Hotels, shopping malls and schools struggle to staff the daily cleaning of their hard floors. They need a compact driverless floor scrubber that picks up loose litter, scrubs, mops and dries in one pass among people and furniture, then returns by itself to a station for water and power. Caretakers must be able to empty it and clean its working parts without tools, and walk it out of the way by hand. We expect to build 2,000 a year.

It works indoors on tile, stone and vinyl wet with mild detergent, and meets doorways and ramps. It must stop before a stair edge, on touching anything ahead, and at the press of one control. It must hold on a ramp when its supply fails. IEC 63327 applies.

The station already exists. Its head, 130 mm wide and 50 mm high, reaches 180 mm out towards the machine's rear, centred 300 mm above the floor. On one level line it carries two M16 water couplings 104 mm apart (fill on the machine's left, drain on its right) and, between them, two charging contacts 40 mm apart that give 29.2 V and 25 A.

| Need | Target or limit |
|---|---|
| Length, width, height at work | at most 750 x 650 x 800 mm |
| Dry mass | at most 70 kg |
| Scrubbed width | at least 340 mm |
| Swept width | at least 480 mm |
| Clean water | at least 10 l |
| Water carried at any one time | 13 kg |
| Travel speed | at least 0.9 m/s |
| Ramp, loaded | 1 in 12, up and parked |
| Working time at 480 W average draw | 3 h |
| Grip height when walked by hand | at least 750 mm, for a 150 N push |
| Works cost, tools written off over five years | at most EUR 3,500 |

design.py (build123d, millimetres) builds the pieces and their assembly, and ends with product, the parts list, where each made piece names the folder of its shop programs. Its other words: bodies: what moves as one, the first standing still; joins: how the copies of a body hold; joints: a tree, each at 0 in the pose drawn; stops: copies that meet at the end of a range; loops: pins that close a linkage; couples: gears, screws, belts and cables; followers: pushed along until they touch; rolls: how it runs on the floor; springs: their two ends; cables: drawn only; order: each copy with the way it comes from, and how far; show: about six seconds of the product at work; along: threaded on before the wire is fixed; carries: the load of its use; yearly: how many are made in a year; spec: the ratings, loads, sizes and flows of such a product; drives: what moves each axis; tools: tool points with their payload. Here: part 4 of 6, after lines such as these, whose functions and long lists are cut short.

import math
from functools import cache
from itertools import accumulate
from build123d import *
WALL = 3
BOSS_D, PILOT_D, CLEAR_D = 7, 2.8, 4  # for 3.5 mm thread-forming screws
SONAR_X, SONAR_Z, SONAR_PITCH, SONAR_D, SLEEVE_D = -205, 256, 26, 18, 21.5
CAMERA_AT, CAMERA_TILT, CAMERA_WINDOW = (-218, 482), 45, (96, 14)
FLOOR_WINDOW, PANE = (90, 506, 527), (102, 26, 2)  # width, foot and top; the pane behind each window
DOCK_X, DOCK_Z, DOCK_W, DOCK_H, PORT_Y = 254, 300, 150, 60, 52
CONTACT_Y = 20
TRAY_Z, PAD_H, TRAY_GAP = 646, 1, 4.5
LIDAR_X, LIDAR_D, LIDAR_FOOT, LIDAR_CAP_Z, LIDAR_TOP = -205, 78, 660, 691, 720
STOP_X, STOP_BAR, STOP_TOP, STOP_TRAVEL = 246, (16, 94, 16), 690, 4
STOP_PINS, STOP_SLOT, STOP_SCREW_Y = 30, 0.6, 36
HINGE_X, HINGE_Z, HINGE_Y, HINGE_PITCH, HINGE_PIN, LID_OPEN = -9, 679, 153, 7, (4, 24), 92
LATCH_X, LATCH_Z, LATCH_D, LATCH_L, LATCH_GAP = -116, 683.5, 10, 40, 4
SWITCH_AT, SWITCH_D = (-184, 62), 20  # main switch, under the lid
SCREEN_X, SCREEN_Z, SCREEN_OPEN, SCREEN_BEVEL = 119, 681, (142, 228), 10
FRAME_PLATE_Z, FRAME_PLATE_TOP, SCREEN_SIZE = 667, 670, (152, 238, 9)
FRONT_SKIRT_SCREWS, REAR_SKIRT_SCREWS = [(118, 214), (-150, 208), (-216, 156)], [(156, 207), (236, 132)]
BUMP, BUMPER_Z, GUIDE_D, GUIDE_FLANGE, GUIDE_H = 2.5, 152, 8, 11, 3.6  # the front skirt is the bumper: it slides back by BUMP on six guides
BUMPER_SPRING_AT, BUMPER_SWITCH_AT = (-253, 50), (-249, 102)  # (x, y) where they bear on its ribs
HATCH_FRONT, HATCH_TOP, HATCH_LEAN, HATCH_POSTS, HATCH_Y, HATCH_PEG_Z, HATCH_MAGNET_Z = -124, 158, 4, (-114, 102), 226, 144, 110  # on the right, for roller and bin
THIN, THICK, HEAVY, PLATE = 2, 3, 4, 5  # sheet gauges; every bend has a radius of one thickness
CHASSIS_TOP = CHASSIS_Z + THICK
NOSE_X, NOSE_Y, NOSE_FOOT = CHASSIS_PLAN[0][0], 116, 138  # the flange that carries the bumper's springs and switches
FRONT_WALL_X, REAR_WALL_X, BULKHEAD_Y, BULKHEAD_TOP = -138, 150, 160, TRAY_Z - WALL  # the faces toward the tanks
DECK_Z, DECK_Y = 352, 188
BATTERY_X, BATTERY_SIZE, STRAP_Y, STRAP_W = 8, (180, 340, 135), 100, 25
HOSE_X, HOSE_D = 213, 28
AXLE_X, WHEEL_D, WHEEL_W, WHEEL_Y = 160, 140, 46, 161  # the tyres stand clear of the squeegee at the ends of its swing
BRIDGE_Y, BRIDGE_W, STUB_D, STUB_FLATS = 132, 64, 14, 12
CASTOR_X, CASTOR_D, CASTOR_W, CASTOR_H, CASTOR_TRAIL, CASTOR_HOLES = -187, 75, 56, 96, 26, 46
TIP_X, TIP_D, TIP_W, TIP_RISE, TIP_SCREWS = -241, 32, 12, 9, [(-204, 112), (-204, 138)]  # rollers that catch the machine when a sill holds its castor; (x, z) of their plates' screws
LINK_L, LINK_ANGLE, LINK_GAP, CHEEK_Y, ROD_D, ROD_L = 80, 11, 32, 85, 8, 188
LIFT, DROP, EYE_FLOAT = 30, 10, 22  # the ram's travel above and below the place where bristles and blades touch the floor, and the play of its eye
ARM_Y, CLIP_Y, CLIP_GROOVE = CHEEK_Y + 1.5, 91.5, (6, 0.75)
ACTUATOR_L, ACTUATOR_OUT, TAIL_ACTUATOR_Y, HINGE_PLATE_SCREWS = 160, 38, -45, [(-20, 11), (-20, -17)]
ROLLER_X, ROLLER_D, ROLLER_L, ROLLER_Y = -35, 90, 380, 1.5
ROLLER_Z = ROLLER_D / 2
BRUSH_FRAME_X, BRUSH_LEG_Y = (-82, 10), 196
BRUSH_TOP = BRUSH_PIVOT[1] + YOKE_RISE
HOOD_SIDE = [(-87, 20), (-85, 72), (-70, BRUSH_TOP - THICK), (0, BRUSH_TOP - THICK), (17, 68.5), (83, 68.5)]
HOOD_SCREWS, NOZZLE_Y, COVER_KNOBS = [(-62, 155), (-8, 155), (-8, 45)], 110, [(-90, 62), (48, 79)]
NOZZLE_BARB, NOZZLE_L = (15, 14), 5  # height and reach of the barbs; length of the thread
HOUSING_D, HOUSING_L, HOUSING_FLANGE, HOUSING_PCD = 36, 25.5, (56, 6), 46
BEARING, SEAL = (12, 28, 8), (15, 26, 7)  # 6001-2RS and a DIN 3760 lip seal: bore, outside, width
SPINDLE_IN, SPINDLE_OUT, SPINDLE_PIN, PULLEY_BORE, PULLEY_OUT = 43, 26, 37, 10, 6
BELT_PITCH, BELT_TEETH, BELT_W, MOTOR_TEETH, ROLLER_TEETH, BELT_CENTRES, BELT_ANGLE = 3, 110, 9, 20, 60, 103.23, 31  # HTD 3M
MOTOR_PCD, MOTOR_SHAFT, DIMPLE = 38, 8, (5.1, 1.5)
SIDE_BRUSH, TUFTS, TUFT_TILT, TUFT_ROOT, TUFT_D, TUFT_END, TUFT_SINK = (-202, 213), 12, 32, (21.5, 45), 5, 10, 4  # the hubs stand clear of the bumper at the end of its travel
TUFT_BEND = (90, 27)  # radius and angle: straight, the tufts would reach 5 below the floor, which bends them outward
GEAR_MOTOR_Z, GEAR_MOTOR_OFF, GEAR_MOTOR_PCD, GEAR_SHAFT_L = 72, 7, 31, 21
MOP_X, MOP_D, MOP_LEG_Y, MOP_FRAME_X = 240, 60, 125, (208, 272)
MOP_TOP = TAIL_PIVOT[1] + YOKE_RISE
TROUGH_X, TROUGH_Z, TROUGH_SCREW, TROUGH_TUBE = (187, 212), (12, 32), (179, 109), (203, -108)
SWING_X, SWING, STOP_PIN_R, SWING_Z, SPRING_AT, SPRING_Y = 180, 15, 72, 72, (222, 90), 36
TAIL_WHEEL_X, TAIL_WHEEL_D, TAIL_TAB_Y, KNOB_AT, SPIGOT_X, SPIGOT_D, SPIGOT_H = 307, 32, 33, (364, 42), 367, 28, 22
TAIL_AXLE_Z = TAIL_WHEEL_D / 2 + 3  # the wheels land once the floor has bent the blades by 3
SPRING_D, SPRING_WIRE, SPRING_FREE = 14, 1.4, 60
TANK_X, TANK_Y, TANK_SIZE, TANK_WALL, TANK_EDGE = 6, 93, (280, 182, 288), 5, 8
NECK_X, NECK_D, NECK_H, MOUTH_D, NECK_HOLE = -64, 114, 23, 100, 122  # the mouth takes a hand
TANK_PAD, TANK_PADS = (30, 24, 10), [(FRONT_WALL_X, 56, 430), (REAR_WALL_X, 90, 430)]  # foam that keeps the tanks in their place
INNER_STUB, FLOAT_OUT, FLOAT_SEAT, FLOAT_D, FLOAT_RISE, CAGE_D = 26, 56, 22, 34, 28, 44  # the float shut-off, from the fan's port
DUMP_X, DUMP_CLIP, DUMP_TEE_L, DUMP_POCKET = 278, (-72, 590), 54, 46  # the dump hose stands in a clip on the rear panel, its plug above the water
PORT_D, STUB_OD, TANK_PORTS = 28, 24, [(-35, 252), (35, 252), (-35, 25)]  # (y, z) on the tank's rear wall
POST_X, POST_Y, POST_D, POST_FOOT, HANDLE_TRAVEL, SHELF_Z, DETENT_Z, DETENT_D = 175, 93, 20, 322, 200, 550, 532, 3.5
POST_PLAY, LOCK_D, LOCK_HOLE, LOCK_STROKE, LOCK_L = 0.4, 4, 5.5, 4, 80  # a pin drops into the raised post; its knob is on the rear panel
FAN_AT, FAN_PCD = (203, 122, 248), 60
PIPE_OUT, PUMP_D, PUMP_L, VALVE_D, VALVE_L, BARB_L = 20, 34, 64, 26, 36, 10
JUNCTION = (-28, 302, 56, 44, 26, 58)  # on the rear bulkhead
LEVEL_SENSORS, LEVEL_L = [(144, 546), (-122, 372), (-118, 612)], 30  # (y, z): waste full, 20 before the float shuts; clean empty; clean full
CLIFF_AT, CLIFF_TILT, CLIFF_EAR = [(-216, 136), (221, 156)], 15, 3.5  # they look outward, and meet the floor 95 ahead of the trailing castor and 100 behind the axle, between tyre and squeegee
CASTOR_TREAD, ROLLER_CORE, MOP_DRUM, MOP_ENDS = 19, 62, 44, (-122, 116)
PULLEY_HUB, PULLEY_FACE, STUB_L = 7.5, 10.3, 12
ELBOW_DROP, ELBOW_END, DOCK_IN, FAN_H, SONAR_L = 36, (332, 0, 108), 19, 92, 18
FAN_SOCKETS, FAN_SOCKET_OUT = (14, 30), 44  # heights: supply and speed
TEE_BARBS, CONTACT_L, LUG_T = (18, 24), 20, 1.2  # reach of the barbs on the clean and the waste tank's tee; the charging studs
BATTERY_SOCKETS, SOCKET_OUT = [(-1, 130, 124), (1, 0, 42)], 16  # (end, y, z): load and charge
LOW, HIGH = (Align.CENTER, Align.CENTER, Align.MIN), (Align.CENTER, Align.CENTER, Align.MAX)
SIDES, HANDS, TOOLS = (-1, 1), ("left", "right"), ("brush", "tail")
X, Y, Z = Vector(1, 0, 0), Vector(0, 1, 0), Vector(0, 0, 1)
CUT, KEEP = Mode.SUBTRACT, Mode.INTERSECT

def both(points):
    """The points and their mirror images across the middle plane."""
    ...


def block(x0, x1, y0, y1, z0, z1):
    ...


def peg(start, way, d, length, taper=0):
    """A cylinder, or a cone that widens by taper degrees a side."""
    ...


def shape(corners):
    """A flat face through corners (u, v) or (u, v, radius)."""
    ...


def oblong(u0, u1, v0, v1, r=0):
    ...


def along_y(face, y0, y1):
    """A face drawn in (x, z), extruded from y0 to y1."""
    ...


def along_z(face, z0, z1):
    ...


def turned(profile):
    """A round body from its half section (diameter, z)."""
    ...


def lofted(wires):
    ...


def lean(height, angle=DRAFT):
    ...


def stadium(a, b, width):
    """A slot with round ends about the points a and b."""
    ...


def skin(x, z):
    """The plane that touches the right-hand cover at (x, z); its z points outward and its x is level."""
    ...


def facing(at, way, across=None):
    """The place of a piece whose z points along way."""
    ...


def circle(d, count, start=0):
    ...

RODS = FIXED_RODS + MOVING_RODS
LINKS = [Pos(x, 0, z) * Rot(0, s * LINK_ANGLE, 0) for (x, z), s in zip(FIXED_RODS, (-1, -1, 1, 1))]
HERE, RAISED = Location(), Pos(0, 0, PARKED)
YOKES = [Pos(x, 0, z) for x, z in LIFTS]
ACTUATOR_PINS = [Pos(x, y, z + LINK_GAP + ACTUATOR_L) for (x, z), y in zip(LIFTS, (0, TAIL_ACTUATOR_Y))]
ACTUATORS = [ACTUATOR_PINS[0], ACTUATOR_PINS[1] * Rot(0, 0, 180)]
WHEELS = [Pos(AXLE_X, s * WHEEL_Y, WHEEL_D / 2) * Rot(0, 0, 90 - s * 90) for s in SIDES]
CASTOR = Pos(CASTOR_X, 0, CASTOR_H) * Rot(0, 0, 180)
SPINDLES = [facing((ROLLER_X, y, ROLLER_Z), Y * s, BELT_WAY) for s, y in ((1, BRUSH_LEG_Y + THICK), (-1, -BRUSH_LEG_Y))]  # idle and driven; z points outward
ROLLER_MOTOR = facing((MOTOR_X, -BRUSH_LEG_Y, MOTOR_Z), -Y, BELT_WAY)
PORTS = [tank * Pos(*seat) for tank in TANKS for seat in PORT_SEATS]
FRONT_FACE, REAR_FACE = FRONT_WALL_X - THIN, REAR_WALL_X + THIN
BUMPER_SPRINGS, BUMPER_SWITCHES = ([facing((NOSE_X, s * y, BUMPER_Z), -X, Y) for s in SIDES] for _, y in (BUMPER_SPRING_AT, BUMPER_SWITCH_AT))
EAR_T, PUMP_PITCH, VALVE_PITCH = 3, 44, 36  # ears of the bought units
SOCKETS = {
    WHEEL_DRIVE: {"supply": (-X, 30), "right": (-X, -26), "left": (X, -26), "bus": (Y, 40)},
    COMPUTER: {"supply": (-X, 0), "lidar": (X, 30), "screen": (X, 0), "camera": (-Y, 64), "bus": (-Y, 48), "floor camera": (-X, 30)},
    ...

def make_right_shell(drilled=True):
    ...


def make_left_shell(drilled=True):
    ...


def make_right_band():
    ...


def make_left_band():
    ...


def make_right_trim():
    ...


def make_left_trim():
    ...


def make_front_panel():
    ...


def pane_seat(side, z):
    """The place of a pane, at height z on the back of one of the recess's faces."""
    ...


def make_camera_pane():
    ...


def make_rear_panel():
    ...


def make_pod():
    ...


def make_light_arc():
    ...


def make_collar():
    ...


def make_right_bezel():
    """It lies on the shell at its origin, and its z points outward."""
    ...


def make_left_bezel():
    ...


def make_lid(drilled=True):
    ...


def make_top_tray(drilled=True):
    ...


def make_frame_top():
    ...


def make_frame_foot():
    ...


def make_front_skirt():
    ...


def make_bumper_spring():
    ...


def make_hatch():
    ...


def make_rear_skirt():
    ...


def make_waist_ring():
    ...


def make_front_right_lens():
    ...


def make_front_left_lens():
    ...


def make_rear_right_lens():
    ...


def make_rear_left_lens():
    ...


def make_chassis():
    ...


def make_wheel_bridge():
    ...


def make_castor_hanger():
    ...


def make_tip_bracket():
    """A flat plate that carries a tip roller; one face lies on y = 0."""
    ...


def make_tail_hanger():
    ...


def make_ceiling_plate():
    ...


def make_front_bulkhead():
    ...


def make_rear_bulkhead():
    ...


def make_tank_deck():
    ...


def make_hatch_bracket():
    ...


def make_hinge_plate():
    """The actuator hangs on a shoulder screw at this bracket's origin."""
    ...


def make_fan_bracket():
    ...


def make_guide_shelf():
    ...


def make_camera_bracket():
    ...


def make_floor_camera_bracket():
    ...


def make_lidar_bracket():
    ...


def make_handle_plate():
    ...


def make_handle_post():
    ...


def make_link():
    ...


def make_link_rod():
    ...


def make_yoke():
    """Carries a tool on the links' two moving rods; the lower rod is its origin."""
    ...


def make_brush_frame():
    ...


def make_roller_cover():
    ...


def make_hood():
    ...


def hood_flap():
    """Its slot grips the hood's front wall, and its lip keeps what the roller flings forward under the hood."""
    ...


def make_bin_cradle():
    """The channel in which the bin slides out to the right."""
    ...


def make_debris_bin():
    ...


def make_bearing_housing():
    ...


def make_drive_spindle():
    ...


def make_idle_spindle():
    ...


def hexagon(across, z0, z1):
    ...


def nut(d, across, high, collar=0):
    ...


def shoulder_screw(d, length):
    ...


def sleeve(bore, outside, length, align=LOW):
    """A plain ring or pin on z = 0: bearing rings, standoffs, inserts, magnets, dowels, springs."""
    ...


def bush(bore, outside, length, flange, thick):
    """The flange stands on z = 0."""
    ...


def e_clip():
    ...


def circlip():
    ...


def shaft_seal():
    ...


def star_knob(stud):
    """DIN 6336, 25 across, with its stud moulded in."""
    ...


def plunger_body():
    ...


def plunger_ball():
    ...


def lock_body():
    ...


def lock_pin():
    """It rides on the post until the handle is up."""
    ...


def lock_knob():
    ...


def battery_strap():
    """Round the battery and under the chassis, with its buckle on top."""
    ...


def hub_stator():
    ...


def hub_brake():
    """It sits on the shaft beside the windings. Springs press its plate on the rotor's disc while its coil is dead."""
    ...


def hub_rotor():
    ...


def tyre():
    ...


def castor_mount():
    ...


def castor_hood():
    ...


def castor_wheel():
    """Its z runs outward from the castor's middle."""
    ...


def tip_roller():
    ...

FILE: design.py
@cache
def gear_motor():
    middle = Vector(GEAR_MOTOR_OFF, 0, GEAR_MOTOR_Z)
    with BuildPart() as motor:
        add([peg(middle, Z, 37, 24), peg(middle, Z, 34.5, 55), peg(middle, Z, 10, 57.5), peg((0, 0, GEAR_MOTOR_Z), -Z, 12, 6)])
        add([peg(middle + Vector(x, y), Z, 3, 4.5) for x, y in circle(GEAR_MOTOR_PCD, 3)] + [peg((0, 0, GEAR_MOTOR_Z + 6), -Z, 6.06, 12)], mode=CUT)
    return motor.part


@cache
def gear_shaft():
    end = GEAR_MOTOR_Z - GEAR_SHAFT_L
    with BuildPart() as shaft:
        add(peg((0, 0, end), Z, 6, GEAR_SHAFT_L + 5.9))
        add(block(2.5, 4, -4, 4, end, end + 12.5), mode=CUT)
    return shaft.part


@cache
def tuft():
    """A bundle of bristles that fans out from its root, which is melted to a head behind the hub's rim."""
    (radius, turn), tilt = TUFT_BEND, math.radians(TUFT_TILT)
    tip = tilt + math.radians(turn)
    straight = (TUFT_ROOT[1] - 0.02 - TUFT_END / 2 * math.sin(tip) - radius * (math.sin(tip) - math.sin(tilt))) / math.cos(tilt)
    star = lambda d, at: at * Wire.make_polygon([(x * (1 - 0.3 * (k % 2)), y * (1 - 0.3 * (k % 2)), 0) for k, (x, y) in enumerate(circle(d, 12))])
    bend = [star(TUFT_END - 0.5 * (3 - k), Pos(-radius, 0, straight) * Rot(0, -turn * k / 3, 0) * Pos(radius, 0, 0)) for k in range(4)]
    with BuildPart() as bundle:
        add([peg((0, 0, -TUFT_SINK - 0.2), Z, TUFT_D - 0.1, TUFT_SINK + 1.2), peg((0, 0, -TUFT_SINK - 0.2), -Z, TUFT_D + 2, 1.2), lofted([star(TUFT_D + 2, Pos(0, 0, 0.5)), *bend])])
    return bundle.part


@cache
def actuator_case():
    with BuildPart() as case:
        add(along_y(stadium((0, 0), (0, -16), 17), -5.8, 5.8))
        add(along_z(oblong(-13, 13, -14, 41, 9), -40, -14))
        add([peg((0, 0, -40), -Z, 24, 80 - EYE_FLOAT), peg((0, 27, -40), -Z, 25, 56)])
        add([peg((0, -6, 0), Y, ROD_D + 0.1, 12), peg((0, 0, -44), -Z, 14.1, 70)], mode=CUT)
    return case.part


@cache
def actuator_ram():
    """Its end is hollow, for the head of the floating eye."""
    end = 8 + EYE_FLOAT - ACTUATOR_L
    with BuildPart() as ram:
        add(turned([(0, -46 - LIFT), (14, -46 - LIFT), (14, end), (0, end)]))
        add([along_z(oblong(-3.53, 3.53, -3.53, 3.53), end, end + 6), peg((0, 0, end + 6), Z, 11.1, 6 + EYE_FLOAT)], mode=CUT)
    return ram.part


@cache
def actuator_eye():
    """It hangs by its head in the ram, and rides up on its square stem once the floor carries the tool."""
    head = 14 + EYE_FLOAT - ACTUATOR_L
    with BuildPart() as eye:
        add([peg((0, -5, -ACTUATOR_L), Y, 16, 10), along_z(oblong(-3.5, 3.5, -3.5, 3.5), head - 8 - EYE_FLOAT, head), peg((0, 0, head), Z, 11, 6)])
        add(peg((0, -8, -ACTUATOR_L), Y, ROD_D + 0.1, 16), mode=CUT)
    return eye.part


def roller_motor():
    with BuildPart() as motor:
        add(turned([(MOTOR_SHAFT + 0.06, 2), (25, 2), (25, 0), (57, 0, 1), (57, -8), (55, -8), (55, -66), (57, -66), (57, -76, 2), (0, -76), (0, -62), (29, -62), (29, -12), (MOTOR_SHAFT + 0.06, -12)]))
        add([peg((x, y, 0), -Z, 4, 7) for x, y in circle(MOTOR_PCD, 4, 45)], mode=CUT)
    return motor.part


def roller_rotor():
    with BuildPart() as rotor:
        add(turned([(0, SPINDLE_OUT), (MOTOR_SHAFT - 1, SPINDLE_OUT), (MOTOR_SHAFT, SPINDLE_OUT - 0.5), (MOTOR_SHAFT, -12.2), (28, -12.2), (28, -61.8), (0, -61.8)]))
        add(block(MOTOR_SHAFT / 2 - 0.5, MOTOR_SHAFT, -4, 4, PULLEY_OUT, SPINDLE_OUT), mode=CUT)  # flat for the set screw
    return rotor.part


def pitch_radius(teeth):
    return teeth * BELT_PITCH / (2 * math.pi)


def belt_point(s, out):
    """The point that lies s along the belt from the top of the motor's pulley, and out beyond the pitch line."""
    small, large = pitch_radius(MOTOR_TEETH), pitch_radius(ROLLER_TEETH)
    a = math.asin((small - large) / BELT_CENTRES)
    run, wrap = BELT_CENTRES * math.cos(a), large * (math.pi - 2 * a)
    on = lambda x, r, t: Vector(x + (r + out) * math.cos(t), (r + out) * math.sin(t))
    if s < run:
        return on(0, small, math.pi / 2 - a) + Vector(math.cos(a), -math.sin(a)) * s
    if s < run + wrap:
        return on(BELT_CENTRES, large, math.pi / 2 - a - (s - run) / large)
    if s < 2 * run + wrap:
        return on(BELT_CENTRES, large, a - math.pi / 2) - Vector(math.cos(a), math.sin(a)) * (s - run - wrap)
    return on(0, small, a - math.pi / 2 - (s - 2 * run - wrap) / small)


def belt():
    tooth = [(-1.1, -0.38), (-0.8, -1.1), (-0.35, -1.53), (0.35, -1.53), (0.8, -1.1), (1.1, -0.38)]
    inside = Wire.make_polygon([belt_point((k + 0.5) * BELT_PITCH + u, out) for k in range(BELT_TEETH) for u, out in tooth])
    with BuildSketch() as back:
        with BuildLine():
            for x, teeth in ((0, MOTOR_TEETH), (BELT_CENTRES, ROLLER_TEETH)):
                CenterArc((x, 0), pitch_radius(teeth) + 0.8, 0, 360)
        make_hull()
    with BuildPart() as loop:
        extrude(Face(back.face().outer_wire(), [inside]), amount=BELT_W / 2, both=True)
    return loop.part


def pulley(teeth, bore, hub, flange, set_screw):
    """The hub's end lies on z = 0; the grooves are turned to meet the belt's teeth."""
    r = pitch_radius(teeth) - 0.38
    tooth = belt_point(BELT_PITCH * (BELT_TEETH - 0.5), 0) if teeth == MOTOR_TEETH else belt_point(BELT_PITCH * 40.5, 0) - X * BELT_CENTRES
    with BuildPart() as wheel:
        with BuildSketch(Plane.XY.offset(PULLEY_HUB + 1.2)):
            Circle(r)
            with PolarLocations(r, teeth, math.degrees(math.atan2(tooth.Y, tooth.X))):
                add(shape([(0.3, 1.1), (-1.28, 0.92, 0.8), (-1.28, -0.92, 0.8), (0.3, -1.1)]), mode=CUT)
        extrude(amount=PULLEY_FACE)
        add([peg((0, 0, 0), Z, hub, PULLEY_HUB), *[peg((0, 0, z), Z, flange, 1.2) for z in (PULLEY_HUB, PULLEY_HUB + 1.2 + PULLEY_FACE)]])
        add([peg((0, 0, 0), Z, bore, 30), peg((0, 0, PULLEY_HUB / 2), X, set_screw, hub)], mode=CUT)
    return wheel.part


def set_screw(d, length):
    with BuildPart() as part:
        add(peg((0, 0, 0), -Z, d, length))
        add(hexagon(d / 2, -length / 2, 0), mode=CUT)
    return part.part


def roller_core():
    with BuildPart() as core:
        add(peg((0, ROLLER_Y - ROLLER_L / 2, 0), Y, ROLLER_CORE, ROLLER_L))
        for at in (Pos(-ROLLER_X, 0, -ROLLER_Z) * at for at in SPINDLES):
            add([at * peg((0, 0, 0), -Z, HOUSING_D + 4, HOUSING_L + 4), at * peg((0, 0, 0), -Z, SEAL[0] + 0.2, SPINDLE_IN + 0.6), at * block(-15, 15, -2.6, 2.6, -SPINDLE_PIN - 3.2, 0)], mode=CUT)
    return core.part


def roller_bristles():
    with BuildPart() as rows:
        with BuildSketch(Plane.XZ.offset(ROLLER_L / 2 - ROLLER_Y)):
            Circle(ROLLER_D / 2)
            Circle(ROLLER_CORE / 2, mode=CUT)
            with PolarLocations(ROLLER_CORE / 2 + 1, 12, 15):
                add(shape([(0, -5.5), (16, -7), (16, 7), (0, 5.5)]), mode=CUT)
        extrude(amount=-ROLLER_L)
    return rows.part


def mop_stator():
    with BuildPart() as stator:
        add([peg((0, -MOP_LEG_Y, 0), Y, 14, 2 * MOP_LEG_Y), peg((0, -60, 0), Y, 36, 160)])
        add([peg((0, s * MOP_LEG_Y, 0), Y * -s, 5, 10) for s in SIDES], mode=CUT)
    return stator.part


def mop_drum():
    y0, y1 = MOP_ENDS
    with BuildPart() as drum:
        add(peg((0, y0, 0), Y, MOP_DRUM, y1 - y0))
        add([peg((0, y0, 0), Y, 14.1, y1 - y0), peg((0, -60.3, 0), Y, 38, 160.6)], mode=CUT)
    return drum.part


def mop_sleeve():
    """A cloth that is wrapped onto the drum's hook tape. With the squeegee off, it peels away to the rear as the drum turns."""
    with BuildPart() as cloth:
        add(sleeve(MOP_DRUM - 1.2, MOP_D, MOP_ENDS[1] - MOP_ENDS[0]))
        add(Rot(0, 0, 45) * block(0, MOP_D, -0.3, 0.3, 0, 300), mode=CUT)
    return cloth.part


# ---------------------------------------------------------------- bought water and air parts
def piped(corners, radius, d, wall):
    path = FilletPolyline(*corners, radius=radius).wire()
    mouth = Plane(path @ 0, z_dir=path % 0)
    return Solid.sweep(Face(Wire.make_circle(d / 2, mouth), [Wire.make_circle(d / 2 - wall, mouth)]), path)


def port_stub():
    """What every tank fitting has: a barbed stub that is pressed through the port's rubber bush, and a collar."""
    return [peg((2, 0, 0), -X, STUB_OD, STUB_L + 2), peg((-8.2, 0, 0), -X, STUB_OD + 1.4, 2.6, -15), peg((2, 0, 0), X, 32, 3)]

@cache
def port_bush():
    with BuildPart() as ring:
        add(turned([(STUB_OD - 0.6, 2), (PORT_D + 5, 2), (PORT_D + 5, 0), (PORT_D, 0), (PORT_D, -TANK_WALL - 0.2), (PORT_D + 1.6, -TANK_WALL - 0.4), (PORT_D - 1, -8), (STUB_OD - 0.6, -8)]))
    return ring.part


@cache
def tank_elbow():
    reach = HOSE_X - PORTS[0].position.X
    tube = piped([(5, 0, 0), (reach, 0, 0), (reach, 0, -ELBOW_DROP)], 18, HOSE_D, 3)
    with BuildPart() as elbow:
        add([*port_stub(), peg((0, 0, 0), -X, STUB_OD, INNER_STUB)])
        add(peg((-INNER_STUB, 0, 0), X, STUB_OD - 3, INNER_STUB + 5), mode=CUT)
        add(tube)
    return elbow.part


@cache
def tank_tee():
    out = Vector(REAR_FACE + PIPE_OUT - PORTS[2].position.X, 0, 0)
    with BuildPart() as tee:
        add([*port_stub(), peg((0, 0, 0), X, 14, out.X + 7), peg(out - Z * TEE_BARBS[0], Z, 8, 2 * TEE_BARBS[0])])
        add([peg((-STUB_L, 0, 0), X, 6, out.X + STUB_L + 4), peg(out - Z * TEE_BARBS[0], Z, 5.5, 2 * TEE_BARBS[0])], mode=CUT)
    return tee.part


def dump_tee():
    """Its full bore runs on to the dump hose; a strainer covers the lower branch, to the dock's pump."""
    out = Vector(REAR_FACE + PIPE_OUT - PORTS[5].position.X, 0, 0)
    with BuildPart() as tee:
        add([*port_stub(), peg((2, 0, 0), X, HOSE_D, DUMP_TEE_L - 2), peg(out - Z * TEE_BARBS[1], Z, 8, 2 * TEE_BARBS[1])])
        add([peg((-STUB_L, 0, 0), X, STUB_OD - 3, DUMP_TEE_L + STUB_L), peg(out - Z * TEE_BARBS[1], Z, 5.5, 2 * TEE_BARBS[1])], mode=CUT)
    return tee.part


def dump_elbow():
    """Its collar bears on the outside of the panel."""
    reach = DUMP_X - DOCK_X
    tube = piped([(-22, 0, 0), (reach, 0, 0), (reach, -ELBOW_DROP, 0)], 18, HOSE_D, 3)
    with BuildPart() as elbow:
        add(peg((0, 0, 0), X, HOSE_D + 10, 3))
        add(peg((0, 0, 0), X, HOSE_D - 3, 3), mode=CUT)
        add(tube)
    return elbow.part


def dump_plug():
    """The dump hose's cuff, shut by its screw cap."""
    with BuildPart() as plug:
        add(turned([(22, -18), (32, -18), (32, 10), (37, 10), (37, 24, 2), (0, 24), (0, 21), (22, 21)]))
    return plug.part


def dump_clip():
    reach = DUMP_X - DOCK_X
    with BuildPart() as clip:
        with BuildSketch(Plane.XY.offset(-8)):
            Circle(18.5)
            add(oblong(-reach, -14, -8, 8))
            Circle(16, mode=CUT)
            add(oblong(0, 20, -13, 13), mode=CUT)
        extrude(amount=16)
        add([peg((-reach, 0, 0), X, CLEAR_D, 12), peg((3 - reach, 0, 0), X, 7.4, 12)], mode=CUT)
    return clip.part


def stub_socket():
    """What the fittings inside the waste tank have: a socket that is pushed onto the tank elbow's stub."""
    return peg((-STUB_L - 1, 0, 0), -X, HOSE_D, INNER_STUB - STUB_L - 1) - peg((0, 0, 0), -X, STUB_OD, INNER_STUB)


def inlet_elbow():
    """Throws the dirty water against the wall, away from the fan's port."""
    tube = piped([(-INNER_STUB, 0, 0), (-INNER_STUB - 20, 0, 0), (-INNER_STUB - 20, -22, -12)], 18, HOSE_D, 3)
    with BuildPart() as elbow:
        add([stub_socket(), tube])
    return elbow.part


def float_rest():
    """The middle of the ball at rest, from the fan's port; risen, it shuts the tube's mouth."""
    return Vector(-FLOAT_OUT, 0, -FLOAT_SEAT - math.sqrt(FLOAT_D ** 2 - (HOSE_D - 6) ** 2) / 2 - FLOAT_RISE)


def float_cage():
    floor = float_rest().Z - FLOAT_D / 2
    tube = piped([(-INNER_STUB, 0, 0), (-FLOAT_OUT, 0, 0), (-FLOAT_OUT, 0, -FLOAT_SEAT)], 18, HOSE_D, 3)
    with BuildPart() as cage:
        add(peg((-FLOAT_OUT, 0, floor - 2), Z, CAGE_D, 4 - FLOAT_SEAT - floor))
        add([peg((-FLOAT_OUT, 0, floor), Z, FLOAT_D + 1, -FLOAT_SEAT - floor), peg((-FLOAT_OUT, 0, -FLOAT_SEAT), Z, HOSE_D - 3, 2)], mode=CUT)
        add([block(-FLOAT_OUT - a, a - FLOAT_OUT, -b, b, floor + 4, -FLOAT_SEAT - 1) for a, b in ((11, 30), (30, 11))], mode=CUT)
        add([stub_socket(), tube])
    return cage.part


def float_ball():
    with BuildPart() as ball:
        Sphere(FLOAT_D / 2)
    return ball.part


@cache
def neck_seal():
    """Its groove takes the tray, and its bore is stretched over the tank's neck."""
    with BuildPart() as ring:
        add(turned([(NECK_D, 2), (NECK_HOLE + 5, 2, 0.8), (NECK_HOLE + 5, 0), (NECK_HOLE, 0), (NECK_HOLE, -WALL), (NECK_HOLE + 2, -WALL), (NECK_HOLE - 0.5, -WALL - 1.5), (NECK_HOLE - 3, -WALL - 1.5), (NECK_D + 0.2, -1)]))
    return ring.part


@cache
def port_plug():
    with BuildPart() as plug:
        add([*port_stub(), peg((0, 0, 0), X, 18, 12)])
        add(peg((-STUB_L, 0, 0), X, 13, STUB_L + 9), mode=CUT)
    return plug.part


def squeegee_elbow():
    foot = Vector(SPIGOT_X, 0, SWING_Z)
    tube = piped([foot + Z * 17.6, (SPIGOT_X, 0, ELBOW_END[2]), ELBOW_END], 18, HOSE_D, 2.5)
    with BuildPart() as elbow:
        add(peg(foot, Z, SPIGOT_D + 5, 17.6))
        add(peg(foot, Z, SPIGOT_D - 1.5, 17.6, -0.5), mode=CUT)  # stretched by 6% on the spigot
        add(tube)
    return elbow.part


def in_line(d, length, pitch):
    """A pump or valve with a barb above and below, on a foot with two ears."""
    middle = Vector(0, 0, PIPE_OUT)
    with BuildPart() as unit:
        add([along_z(stadium((-pitch / 2, 0), (pitch / 2, 0), 10), 0, EAR_T), block(-9, 9, -12, 12, 0, PIPE_OUT)])
        add([peg(middle - Y * length / 2, Y, d, length), peg(middle - Y * (length / 2 + BARB_L), Y, 8, length + 2 * BARB_L)])
        add([peg((s * pitch / 2, 0, 0), Z, 4.5, EAR_T) for s in SIDES] + [peg(middle - Y * length, Y, 5.5, 2 * length)], mode=CUT)
        add(block(-6, 6, -6, 6, PIPE_OUT + d / 2 - 3, PIPE_OUT + d / 2 + 4))  # socket
    return unit.part


@cache
def nozzle(through):
    """Screws down into a tapped sheet; its head swivels, and a second barb feeds the next nozzle."""
    (high, reach), barbs = NOZZLE_BARB, (X, Y)[:1 + through]
    with BuildPart() as part:
        add([peg((0, 0, 0), -Z, 6, NOZZLE_L), hexagon(10, 0, 4), peg((0, 0, 4), Z, 9.5, high + 1), *[peg(Z * high + way * 2, way, 6, reach - 2) for way in barbs]])
        add([peg((0, 0, 1.5 - NOZZLE_L), Z, 3.4, high + NOZZLE_L + 1.5), peg((0, 0, -NOZZLE_L), Z, 0.8, 3), *[peg(Z * high + way * 0.8, way, 3.5, reach) for way in barbs]], mode=CUT)
    return part.part


@cache
def dock_coupling():
    """Its collar bears on the inside of the panel; its barb points along -z."""
    with BuildPart() as part:
        add([peg((0, 0, 0), X, 16, 13), peg((0, 0, 0), -X, 22, 3), peg((0, 0, 0), -X, 14, 26), peg((-DOCK_IN, 0, 0), -Z, 8, 18)])
        add([peg((13, 0, 0), -X, 8, 36), peg((-DOCK_IN, 0, 0), -Z, 5.5, 18)], mode=CUT)
    return part.part


@cache
def dock_contact():
    with BuildPart() as stud:
        add(turned([(0, 4), (11, 4), (14, 2.5), (14, 0), (6, 0), (6, -CONTACT_L), (0, -CONTACT_L)]))
    return stud.part


@cache
def contact_lug():
    with BuildPart() as lug:
        add([peg((0, 0, 0), Z, 12, LUG_T), block(0, 10, -2.5, 2.5, 0, LUG_T), peg((9, 0, LUG_T / 2), X, 5.6, 9)])
        Hole(3.2)
    return lug.part


def fan_case():
    with BuildPart() as case:
        add(turned([(36, 0), (80, 0, 2), (80, 40), (76, 42), (76, 68, 6), (HOSE_D, 74), (HOSE_D, FAN_H), (22, FAN_H), (22, 66), (70, 64), (70, 14), (36, 14)]))
        add([peg((0, 0, 4), Z, 24, 44), block(-36, 36, -2, 2, 14, 44), block(-2, 2, -36, 36, 14, 44)])  # motor on its vanes
        add([block(-6, 6, -FAN_SOCKET_OUT, -38, z - 6, z + 6) for z in FAN_SOCKETS])
        add([peg((x, y, 0), Z, 4, 8) for x, y in circle(FAN_PCD, 3)] + [peg((0, 0, 30), Z, 5.05, 20)], mode=CUT)
    return case.part


def fan_impeller():
    with BuildPart() as wheel:
        add([peg((0, 0, 30.1), Z, 5, 24), peg((0, 0, 48.2), Z, 64, 2)])
        add([Rot(0, 0, 40 * k) * along_y(shape([(10, 49), (31, 49), (31, 55), (10, 62)]), 3, 4) for k in range(9)])
    return wheel.part


# ---------------------------------------------------------------- bought electrics
def socket(unit, side, offset):
    """A socket's mouth on a unit's edge or lid, and the way that it faces."""
    _, _, width, height, depth, _ = unit
    if side == Z:
        return Vector(offset, 0, depth + 6), side
    return side * (abs(side.dot(Vector(width, height))) / 2 + 6) + Vector(abs(side.Y), abs(side.X)) * offset + Z * SOCKET_OUT, side


def electric_unit(unit, finned):
    _, _, width, height, depth, pitch = unit
    with BuildPart() as case:
        add(along_z(oblong(-width / 2, width / 2, -height / 2, height / 2, 4), EAR_T + 0.6, depth))
        add([along_z(stadium((0, -pitch / 2), (0, pitch / 2), 10), 0, EAR_T), block(-5, 5, -height / 2, height / 2, 0, EAR_T + 1)])
        add([peg((0, s * pitch / 2, 0), Z, 4.5, EAR_T) for s in SIDES], mode=CUT)
        if finned:
            with Locations((0, 0, depth)), GridLocations(10, 0, int(width / 10) - 1, 1):
                Box(6, height, 10, mode=CUT)
        add([facing(*socket(unit, *at), X if at[0] == Z else Z) * block(-6, 6, -6, 6, -7, 0) for at in SOCKETS[unit].values()])
        if unit == JUNCTION:
            add(peg((0, 0, 4), -Z, 18, 14))  # the trunk's socket passes through the bulkhead
    return case.part


def battery():
    length, width, height = BATTERY_SIZE
    with BuildPart() as pack:
        Box(length, width, height, align=LOW)
        fillet(pack.edges().filter_by(Axis.Z), 8)
        chamfer(pack.edges().group_by(Axis.Z)[-1], 3)
        add([block(s * length / 2, s * (length / 2 + 6), y - 10, y + 10, z - 7, z + 7) for s, y, z in BATTERY_SOCKETS])
    return pack.part


def lidar_base():
    with BuildPart() as base:
        add(turned([(0, 0), (70, 0), (70, 23), (62, 25), (62, LIDAR_CAP_Z - LIDAR_FOOT - 0.3), (20.1, LIDAR_CAP_Z - LIDAR_FOOT - 0.3), (20.1, 12), (0, 12)]))
        add([peg((x, y, 0), Z, 3, 6) for x, y in circle(52, 3, 60)], mode=CUT)
    return base.part


def lidar_head():
    foot, top = LIDAR_CAP_Z - LIDAR_FOOT, LIDAR_TOP - LIDAR_FOOT
    with BuildPart() as head:
        add(turned([(0, 12.2), (20, 12.2), (20, foot), (LIDAR_D, foot, 1), (LIDAR_D, top, 2.5), (28, top), (27, top - 0.8), (0, top - 0.8)]))
        add([peg((LIDAR_D / 2, y, (foot + top) / 2), -X, d, 6) for y, d in ((-10, 12), (10, 6))], mode=CUT)  # lenses
    return head.part


@cache
def depth_camera():
    with BuildPart() as camera:
        add(along_z(stadium((-37.5, 0), (37.5, 0), 25), 0, 25))
        add([peg((s * 22.5, 0, 0), Z, 3, 6) for s in SIDES] + [peg((x, 0, 25), -Z, 8, 0.6) for x in (-32, -10, 16, 34)], mode=CUT)
    return camera.part


@cache
def sonar():
    with BuildPart() as sensor:
        add(turned([(0, -SONAR_L), (SONAR_D - 2, -SONAR_L), (SONAR_D - 2 * lean(SONAR_L - 1), 1 - SONAR_L), (SONAR_D, 0), (SONAR_D - 1.6, 1.1), (0, 1.1)]))
    return sensor.part


@cache
def cliff_sensor():
    face = Pos(0, 0, -16) * Rot(0, CLIFF_TILT, 0)
    with BuildPart() as sensor:
        add([along_z(stadium((0, -11), (0, 11), 8), -CLIFF_EAR, 0), along_z(oblong(-8, 8, -6.5, 6.5, 2), -19, 0)])
        add([peg((0, s * 11, 0), -Z, 3.4, CLIFF_EAR) for s in SIDES] + [face * block(-12, 12, -9, 9, -8, 0)], mode=CUT)
        add([face * peg((s * 3.5, 0, 0), Z, 5, 1) for s in SIDES], mode=CUT)  # lenses
    return sensor.part


@cache
def bumper_switch():
    with BuildPart() as case:
        add([along_z(oblong(-8, 8, -8, 8, 2), -THICK - 20, -THICK), peg((0, 0, -THICK), Z, 12, THICK + 7)])
        add([peg((0, 0, -8), Z, 7.1, 16), peg((0, 0, -8), Z, 9.1, 6.5)], mode=CUT)
    return case.part


@cache
def bumper_plunger():
    tip = NOSE_X - BUMPER_SWITCH_AT[0]
    with BuildPart() as plunger:
        add(turned([(0, -4), (9, -4), (9, -2), (7, -2), (7, tip - 0.5), (6, tip), (0, tip)]))
    return plunger.part


@cache
def level_sensor():
    """It looks through the tank's wall, on which its face lies."""
    with BuildPart() as sensor:
        add(turned([(0, 0), (11, 0), (12, 0.5), (12, LEVEL_L), (0, LEVEL_L)]))
    return sensor.part


@cache
def tank_pad():
    with BuildPart() as pad:
        Box(*TANK_PAD, align=LOW)
    return pad.part


def touchscreen():
    with BuildPart() as screen:
        Box(*SCREEN_SIZE, align=LOW)
        fillet(screen.edges().filter_by(Axis.Z), 4)
    return screen.part


def stop_switch():
    with BuildPart() as case:
        add([along_z(stadium((0, -STOP_SCREW_Y), (0, STOP_SCREW_Y), 10), 0, EAR_T), along_z(oblong(-8, 8, -26, 26, 2), 0, 20)])
        add(block(-4.1, 4.1, -20.1, 20.1, 13 - STOP_TRAVEL, 16.05), mode=CUT)
        add([peg((0, s * STOP_SCREW_Y, 0), Z, 3.3, EAR_T) for s in SIDES] + [peg((0, s * STOP_PINS / 2, 15), Z, 5.1, 6) for s in SIDES], mode=CUT)
    return case.part


def stop_plunger():
    with BuildPart() as plunger:
        add([block(-4, 4, -20, 20, 13, 16), *[peg((0, s * STOP_PINS / 2, 15), Z, 5, STOP_TOP - 2.2 - TRAY_Z - 15) for s in SIDES]])
    return plunger.part


# ---------------------------------------------------------------- catalogue units
PUSH_LATCH_D = 10  # barrel diameter, and the hole
PUSH_LATCH_L = 40  # barrel length below the rim
PUSH_LATCH_RIM = 12.5  # rim diameter
PUSH_LATCH_RIM_H = 0.6  # rim thickness
PUSH_LATCH_ROD = 6.5  # plunger diameter
PUSH_LATCH_OUT = 2.5  # plunger's tip from the cabinet's edge, door shut
PUSH_LATCH_TRAVEL = 14  # how far the plunger pushes the door
PUSH_LATCH_STRIKE = 15.0  # strike plate diameter
PUSH_LATCH_STRIKE_H = 1.5  # strike plate thickness


def make_push_latch_barrel():
    with BuildPart() as barrel:
        Cylinder(PUSH_LATCH_D / 2 - 0.15, PUSH_LATCH_L, align=(Align.CENTER, Align.CENTER, Align.MAX))
        chamfer(barrel.edges().sort_by(Axis.Z)[0], 0.8)
        Cylinder(PUSH_LATCH_RIM / 2, PUSH_LATCH_RIM_H, align=(Align.CENTER, Align.CENTER, Align.MIN))
        with PolarLocations(PUSH_LATCH_D / 2 - 0.28, 4):  # ribs that stand 0.25 proud of the hole, drawn as it has crushed them
            with Locations((0, 0, -2)):
                Box(0.6, 0.8, PUSH_LATCH_L * 0.6, align=(Align.CENTER, Align.CENTER, Align.MAX))
        with Locations((0, 0, 2 - PUSH_LATCH_L)):  # bore for plunger and spring
            Cylinder(PUSH_LATCH_ROD / 2 + 0.1, PUSH_LATCH_L, align=(Align.CENTER, Align.CENTER, Align.MIN), mode=Mode.SUBTRACT)
    return barrel.part


def make_push_latch_plunger():
    with BuildPart() as plunger:
        with Locations((0, 0, PUSH_LATCH_OUT)):
            Cylinder(PUSH_LATCH_ROD / 2, PUSH_LATCH_TRAVEL + 14, align=(Align.CENTER, Align.CENTER, Align.MAX))
        chamfer(plunger.edges().sort_by(Axis.Z)[-1], 0.4)
        with BuildSketch(Plane.XY.offset(PUSH_LATCH_OUT)):  # groove round the magnet in the tip
            Circle(PUSH_LATCH_ROD / 2 - 0.9)
            Circle(PUSH_LATCH_ROD / 2 - 1.2, mode=Mode.SUBTRACT)
        extrude(amount=-0.5, mode=Mode.SUBTRACT)
    return plunger.part


def make_push_latch_strike():
    with BuildPart() as strike:
        with Locations((0, 0, PUSH_LATCH_OUT)):
            Cylinder(PUSH_LATCH_STRIKE / 2, PUSH_LATCH_STRIKE_H, align=(Align.CENTER, Align.CENTER, Align.MIN))
        with Locations(Location((0, 0, PUSH_LATCH_OUT), (180, 0, 0))):
            CounterSinkHole(1.6, 3, counter_sink_angle=90)
    return strike.part


ROUND_ROCKER_SWITCH_HOLE = 20  # hole in the panel
ROUND_ROCKER_SWITCH_BEZEL = 23  # bezel's diameter
ROUND_ROCKER_SWITCH_LIP = 2  # bezel's height above the panel
ROUND_ROCKER_SWITCH_PANEL_MIN = 0.8  # thinnest panel
ROUND_ROCKER_SWITCH_PANEL_MAX = 2.5  # thickest panel
ROUND_ROCKER_SWITCH_DEPTH = 14  # body behind the panel's front, without terminals
ROUND_ROCKER_SWITCH_BALL = 16.6  # rocker's diameter
ROUND_ROCKER_SWITCH_TIP = 10  # rocker's tilt to either side
ROUND_ROCKER_SWITCH_TABS = [(0, -3.5), (0, 3.5)]  # terminals' places
ROUND_ROCKER_SWITCH_TAB = 4.8  # terminals' width
ROUND_ROCKER_SWITCH_TAB_T = 0.8  # terminals' thickness
ROUND_ROCKER_SWITCH_TAB_L = 8  # terminals' length


def make_round_rocker_switch_body():
    r, down = ROUND_ROCKER_SWITCH_HOLE / 2 - 0.15, (Align.CENTER, Align.CENTER, Align.MAX)
    with BuildPart() as body:
        Cylinder(ROUND_ROCKER_SWITCH_BEZEL / 2, ROUND_ROCKER_SWITCH_LIP, align=(Align.CENTER, Align.CENTER, Align.MIN))
        fillet(body.edges().group_by(Axis.Z)[-1], ROUND_ROCKER_SWITCH_LIP / 2)
        Cylinder(r, ROUND_ROCKER_SWITCH_DEPTH, align=down)
        with BuildSketch(Plane.XZ):
            for s in (-1, 1):
                with BuildLine():
                    Polyline((s * (r - 1), -ROUND_ROCKER_SWITCH_PANEL_MIN), (s * (r + 0.15), -ROUND_ROCKER_SWITCH_PANEL_MIN), (s * (r + 0.9), -ROUND_ROCKER_SWITCH_PANEL_MAX - 0.4), (s * (r - 0.2), -ROUND_ROCKER_SWITCH_DEPTH + 1), (s * (r - 1), -ROUND_ROCKER_SWITCH_DEPTH + 1), close=True)
                make_face()
        extrude(amount=2.5, both=True)  # sprung wings: their slope grips the hole's back edge at any panel thickness
        Sphere(ROUND_ROCKER_SWITCH_BALL / 2 + 0.2, mode=Mode.SUBTRACT)  # the seat that the rocker tips in
        with Locations(*[(x, y, 0.5 - ROUND_ROCKER_SWITCH_DEPTH) for x, y in ROUND_ROCKER_SWITCH_TABS]):
            Box(ROUND_ROCKER_SWITCH_TAB, ROUND_ROCKER_SWITCH_TAB_T, ROUND_ROCKER_SWITCH_TAB_L + 0.5, align=down)
        with Locations(*[Location((x, y, 3 - ROUND_ROCKER_SWITCH_DEPTH - ROUND_ROCKER_SWITCH_TAB_L), (90, 0, 0)) for x, y in ROUND_ROCKER_SWITCH_TABS]):
            Cylinder(ROUND_ROCKER_SWITCH_TAB / 6, 2, mode=Mode.SUBTRACT)
    return body.part


def make_round_rocker_switch_rocker():
    r, up = ROUND_ROCKER_SWITCH_BALL / 2, ROUND_ROCKER_SWITCH_LIP - 0.2
    with BuildPart() as rocker:
        with Locations(Location((0, 0, 0), (ROUND_ROCKER_SWITCH_TIP, 0, 0))):
            Sphere(r)  # a ball cut to a rocker, so that it tips in its seat without a gap
            with Locations((0, 0, -r / 2)):
                Box(2 * r, 2 * r, r, align=(Align.CENTER, Align.CENTER, Align.MAX), mode=Mode.SUBTRACT)
            for side, align in ((1, Align.MIN), (-1, Align.MAX)):
                with Locations(Location((0, 0, up), (side * ROUND_ROCKER_SWITCH_TIP, 0, 0))):
                    Box(3 * r, 3 * r, 2 * r, align=(Align.CENTER, align, Align.MIN), mode=Mode.SUBTRACT)
            with Locations(Location((0, 0, up), (ROUND_ROCKER_SWITCH_TIP, 0, 0))):
                with Locations((0, r / 2, 0)):
                    Box(r / 12, r / 3, 0.4, mode=Mode.SUBTRACT)  # I
            with Locations(Location((0, 0, up), (-ROUND_ROCKER_SWITCH_TIP, 0, 0))):
                with Locations((0, -r / 2, 0)):
                    Torus(r / 6, r / 24, mode=Mode.SUBTRACT)  # O
    return rocker.part


SPRING_PIN_D = 5  # nominal diameter: that of the drilled hole
SPRING_PIN_L = 28  # length
SPRING_PIN_WALL = 1  # wall thickness
SPRING_PIN_CHAMFER = 1  # length of the tapered ends
SPRING_PIN_SLOT = 0.6  # slot width, fitted


def make_spring_pin_pin():
    with BuildPart() as pin:
        with Locations((0, 0, -SPRING_PIN_L / 2)):
            Cylinder(SPRING_PIN_D / 2, SPRING_PIN_L)
            chamfer(pin.edges().filter_by(GeomType.CIRCLE), SPRING_PIN_CHAMFER, 0.5 * SPRING_PIN_WALL)
            Cylinder(SPRING_PIN_D / 2 - SPRING_PIN_WALL, SPRING_PIN_L, mode=Mode.SUBTRACT)
        with Locations((0, -SPRING_PIN_D / 2, -SPRING_PIN_L / 2)):
            Box(SPRING_PIN_SLOT, SPRING_PIN_D, SPRING_PIN_L, mode=Mode.SUBTRACT)
    return pin.part


# ---------------------------------------------------------------- where the standard parts go
LINK_BUSHES = [at * facing((x, s * ARM_Y, 0), Y * -s) for at in LINKS for x in (0, LINK_L) for s in SIDES]
POST_BUSHES = [facing((POST_X, s * POST_Y, z), way) for z, way in ((SHELF_Z - HEAVY, -Z), (BULKHEAD_TOP, Z)) for s in SIDES]
DETENT, LOCK = facing((POST_X + POST_D / 2 + 0.15, -POST_Y, DETENT_Z), -X, Y), facing((POST_X + POST_D / 2, POST_Y, DETENT_Z), X, Y)
HOUSINGS = [RAISED * at for at in SPINDLES]
BEARINGS = [at * Pos(0, 0, -k * BEARING[2]) for at in HOUSINGS for k in (1, 2)]
TAIL_AXLES = [facing((TAIL_WHEEL_X, s * TAIL_TAB_Y, TAIL_AXLE_Z), Y * s) for s in SIDES]
TIP_AXLES = [facing((TIP_X, s * (CHEEK_Y + THICK), TIP_RISE + TIP_D / 2), Y * s) for s in SIDES]
CASTOR_AXLES = [CASTOR * facing((CASTOR_TRAIL, 0, CASTOR_D / 2 - CASTOR_H), Y * -s) for s in SIDES]
SPRING_SEATS = [facing((SPRING_AT[0], s * (CHEEK_Y - THICK), SPRING_AT[1]), Y * -s) for s in SIDES]
SPRING_L = CHEEK_Y - THICK - SPRING_Y
BEZELS = [facing(*[(v.X, s * v.Y, v.Z) for v in (p.origin, p.z_dir, p.x_dir)]) for p in [skin(SONAR_X, SONAR_Z)] for s in SIDES]
SONARS = [at * Pos(s * SONAR_PITCH / 2, 0, 0) for at in BEZELS for s in SIDES]
COUPLINGS = [Pos(DOCK_X - WALL, s * PORT_Y, DOCK_Z) * Rot(90 - s * 90, 0, 0) for s in SIDES]  # fill on the left, drain on the right
CONTACTS = [facing((DOCK_X, s * CONTACT_Y, DOCK_Z), X, -Z) for s in SIDES]
ROLLER_PULLEYS = [RAISED * ROLLER_MOTOR * Pos(x, 0, PULLEY_OUT) for x in (0, BELT_CENTRES)]
MOP_AXLE, ROLLER_AXLE = Pos(MOP_X, 0, MOP_D / 2), RAISED * Pos(ROLLER_X, 0, ROLLER_Z)
NECKS = [Pos(NECK_X, s * TANK_Y, DECK_Z + TANK_SIZE[2] + NECK_H) for s in SIDES]
HOSE_GROMMETS = [RAISED * facing((ROLLER_X, s * CHEEK_Y, BRUSH_TOP + NOZZLE_BARB[0]), Y * s) for s in SIDES] + [Pos(*TROUGH_TUBE, MOP_TOP)]
LATCH, SWITCH = Pos(LATCH_X, 0, LATCH_Z), Pos(*SWITCH_AT, TRAY_Z)
PANES = [pane_seat(4, CAMERA_AT[1]), pane_seat(1, sum(FLOOR_WINDOW[1:]) / 2)]
FLOAT_BALL, DUMP_PLUG = PORTS[4] * Pos(float_rest()), Pos(DUMP_X, *DUMP_CLIP)
CONTACT_LUGS = [at * Pos(0, 0, -WALL - 1.6 - 5.2 - LUG_T) for at in CONTACTS]  # clamped between two nuts, with no plastic in the joint


def make_centring_spring():
    with BuildPart() as spring:
        Cylinder(SPRING_D / 2, SPRING_L, align=LOW)
        Hole(SPRING_D / 2 - SPRING_WIRE)
    return spring.part


if __name__ == "__main__":
    assembly = Compound(children=[
        HERE * make_chassis(),  # Chassis-1
        HERE * make_wheel_bridge(),  # Wheel bridge-1
        HERE * make_castor_hanger(),  # Castor hanger-1
        HERE * make_tail_hanger(),  # Tail hanger-1
        HERE * make_ceiling_plate(),  # Ceiling plate-1
        HERE * make_front_bulkhead(),  # Front bulkhead-1
        HERE * make_rear_bulkhead(),  # Rear bulkhead-1
        HERE * make_tank_deck(),  # Tank deck-1
        *[Pos(BATTERY_X, s * STRAP_Y, CHASSIS_TOP) * battery_strap() for s in SIDES],  # Battery strap
        *[at * make_hinge_plate() for at in ACTUATOR_PINS],  # Hinge plate
        HERE * make_fan_bracket(),  # Fan bracket-1
        HERE * make_guide_shelf(),  # Guide shelf-1
        HERE * make_camera_bracket(),  # Camera bracket-1
        HERE * make_floor_camera_bracket(),  # Floor camera bracket-1
        HERE * make_lidar_bracket(),  # Lidar bracket-1
        # covers
        HERE * make_left_shell(),  # Left shell-1
        HERE * make_right_shell(),  # Right shell-1
        HERE * make_left_band(),  # Left band-1
        HERE * make_right_band(),  # Right band-1
        HERE * make_left_trim(),  # Left trim-1
        HERE * make_right_trim(),  # Right trim-1
        BEZELS[0] * make_left_bezel(),  # Left bezel-1
        BEZELS[1] * make_right_bezel(),  # Right bezel-1
        HERE * make_front_panel(),  # Front panel-1
        *[at * make_camera_pane() for at in PANES],  # Camera pane
        HERE * make_rear_panel(),  # Rear panel-1
        HERE * make_pod(),  # Pod-1
        HERE * make_light_arc(),  # Light arc-1
        HERE * make_collar(),  # Collar-1
        HERE * make_top_tray(),  # Top tray-1
        HERE * make_lid(),  # Lid-1
        *[facing((HINGE_X, s * HINGE_Y - HINGE_PIN[1] / 2, HINGE_Z), Y) * sleeve(0, *HINGE_PIN) for s in SIDES],  # Lid pin
        LATCH * make_push_latch_barrel(),  # Latch barrel-1
        LATCH * make_push_latch_plunger(),  # Latch plunger-1
        LATCH * make_push_latch_strike(),  # Latch strike-1
        HERE * make_front_skirt(),  # Front skirt-1
        *[Pos(x, y, CHASSIS_TOP + GUIDE_H - 0.8) * bush(4.1, GUIDE_D, GUIDE_H, GUIDE_FLANGE, 0.8) for x, y in both(FRONT_SKIRT_SCREWS)],  # Bumper guide
        *[at * make_bumper_spring() for at in BUMPER_SPRINGS],  # Bumper spring
        *[at * bumper_switch() for at in BUMPER_SWITCHES],  # Bumper switch
        *[at * bumper_plunger() for at in BUMPER_SWITCHES],  # Bumper plunger
        *[at * nut(12, 18, 6) for at in BUMPER_SWITCHES],  # Switch nut
        HERE * make_hatch(),  # Hatch-1
        *[facing((x, HATCH_Y, HATCH_MAGNET_Z), Y) * sleeve(0, 10, 3) for x in HATCH_POSTS],  # Hatch magnet
        *[Pos(x, 0, 0) * make_hatch_bracket() for x in HATCH_POSTS],  # Hatch bracket
        HERE * make_rear_skirt(),  # Rear skirt-1
        HERE * make_waist_ring(),  # Waist ring-1
        HERE * make_front_left_lens(),  # Front left lens-1
        HERE * make_front_right_lens(),  # Front right lens-1
        HERE * make_rear_left_lens(),  # Rear left lens-1
        HERE * make_rear_right_lens(),  # Rear right lens-1
        # handle and screen
        HERE * make_frame_top(),  # Frame top-1
        HERE * make_frame_foot(),  # Frame foot-1
        HERE * make_handle_plate(),  # Handle plate-1
        *[Pos(POST_X, s * POST_Y, POST_FOOT) * make_handle_post() for s in SIDES],  # Handle post
        *[at * bush(POST_D + POST_PLAY, POST_D + 3, 16.5, 30, 1.5) for at in POST_BUSHES],  # Post bush
        DETENT * plunger_body(),  # Detent body-1
        DETENT * plunger_ball(),  # Detent ball-1
        LOCK * lock_body(),  # Lock body-1
        LOCK * lock_pin(),  # Lock pin-1
        LOCK * lock_knob(),  # Lock knob-1
        Pos(SCREEN_X, 0, FRAME_PLATE_TOP) * touchscreen(),  # Touchscreen-1
        # wheels
        *[at * hub_stator() for at in WHEELS],  # Hub stator
        *[at * hub_brake() for at in WHEELS],  # Hub brake
        *[at * hub_rotor() for at in WHEELS],  # Hub rotor
        *[at * tyre() for at in WHEELS],  # Tyre
        *[facing((AXLE_X, s * (BRIDGE_Y - PLATE), WHEEL_D / 2), Y * -s) * nut(STUB_D, 21, 7) for s in SIDES],  # Wheel nut
        CASTOR * castor_mount(),  # Castor mount-1
        CASTOR * castor_hood(),  # Castor hood-1
        *[at * castor_wheel() for at in CASTOR_AXLES],  # Castor wheel
        *[Pos(0, y, 0) * make_tip_bracket() for y in (-CHEEK_Y - THICK, CHEEK_Y)],  # Tip bracket
        *[at * tip_roller() for at in TIP_AXLES],  # Tip roller
        *[at * shoulder_screw(8, 12) for at in TIP_AXLES],  # Tip axle
        *[at * facing((0, 0, -THICK), -Z) * nut(6, 10, 5.2, 1.8) for at in TIP_AXLES],  # Tip nut
        # lifts
        *[at * make_link() for at in LINKS],  # Link
        *[at * bush(ROD_D + 0.05, ROD_D + 2, 5.5, 15, 1) for at in LINK_BUSHES],  # Link bush
        *[facing((x, 0, z), Y) * make_link_rod() for x, z in RODS],  # Link rod
        *[facing((x, s * CLIP_Y, z), Y * s, Z) * e_clip() for x, z in RODS for s in SIDES],  # E-clip
        *[up * at * make_yoke() for up, at in zip((RAISED, HERE), YOKES)],  # Yoke
        *[at * actuator_case() for at in ACTUATORS],  # Actuator case
        *[up * at * actuator_ram() for up, at in zip((RAISED, HERE), ACTUATORS)],  # Actuator ram
        *[up * at * actuator_eye() for up, at in zip((RAISED, HERE), ACTUATORS)],  # Actuator eye
        *[at * facing((0, -6, 0), Y) * shoulder_screw(8, 12) for at in ACTUATOR_PINS],  # Actuator pin
        *[at * facing((0, -6 - THICK, 0), -Y) * nut(6, 10, 5.2, 1.8) for at in ACTUATOR_PINS],  # Actuator nut
        # brush deck
        RAISED * make_brush_frame(),  # Brush frame-1
        RAISED * make_roller_cover(),  # Roller cover-1

        *[RAISED * facing((x, BRUSH_LEG_Y + 2 * THICK, z), Y) * star_knob(10) for x, z in COVER_KNOBS],  # Cover knob
        RAISED * make_hood(),  # Hood-1
        RAISED * Pos(HOOD_SIDE[0][0], 0, HOOD_SIDE[0][1]) * Rot(0, 2.2, 0) * hood_flap(),  # Hood flap-1
        RAISED * make_bin_cradle(),  # Bin cradle-1
        RAISED * make_debris_bin(),  # Debris bin-1
        *[at * make_bearing_housing() for at in HOUSINGS],  # Bearing housing
        *[at * sleeve(17.7, BEARING[1], BEARING[2]) for at in BEARINGS],  # Bearing outer ring
        *[at * sleeve(BEARING[0], 17.1, BEARING[2]) for at in BEARINGS],  # Bearing inner ring
        *[at * Pos(0, 0, -2 * BEARING[2] - 0.3) * Rot(180, 0, 0) * shaft_seal() for at in HOUSINGS],  # Shaft seal
        HOUSINGS[0] * make_idle_spindle(),  # Idle spindle-1
        HOUSINGS[1] * make_drive_spindle(),  # Drive spindle-1
        *[at * circlip() for at in HOUSINGS],  # Circlip
        *[at * facing((SPRING_PIN_L / 2, 0, -SPINDLE_PIN), X) * make_spring_pin_pin() for at in HOUSINGS],  # Driving pin
        ROLLER_AXLE * roller_core(),  # Roller core-1
        ROLLER_AXLE * roller_bristles(),  # Roller bristles-1
        RAISED * ROLLER_MOTOR * roller_motor(),  # Roller motor-1
        RAISED * ROLLER_MOTOR * roller_rotor(),  # Roller rotor-1
        ROLLER_PULLEYS[0] * pulley(MOTOR_TEETH, MOTOR_SHAFT, 14, 23, 3),  # Motor pulley-1
        ROLLER_PULLEYS[0] * facing((MOTOR_SHAFT / 2 + 2.5, 0, PULLEY_HUB / 2), X) * set_screw(3, 3),  # Motor pulley screw-1
        ROLLER_PULLEYS[1] * pulley(ROLLER_TEETH, PULLEY_BORE, 33, 61, 5),  # Roller pulley-1
        ROLLER_PULLEYS[1] * facing((PULLEY_BORE / 2 - DIMPLE[1] + 11.97, 0, PULLEY_HUB / 2), X) * set_screw(5, 12),  # Roller pulley screw-1
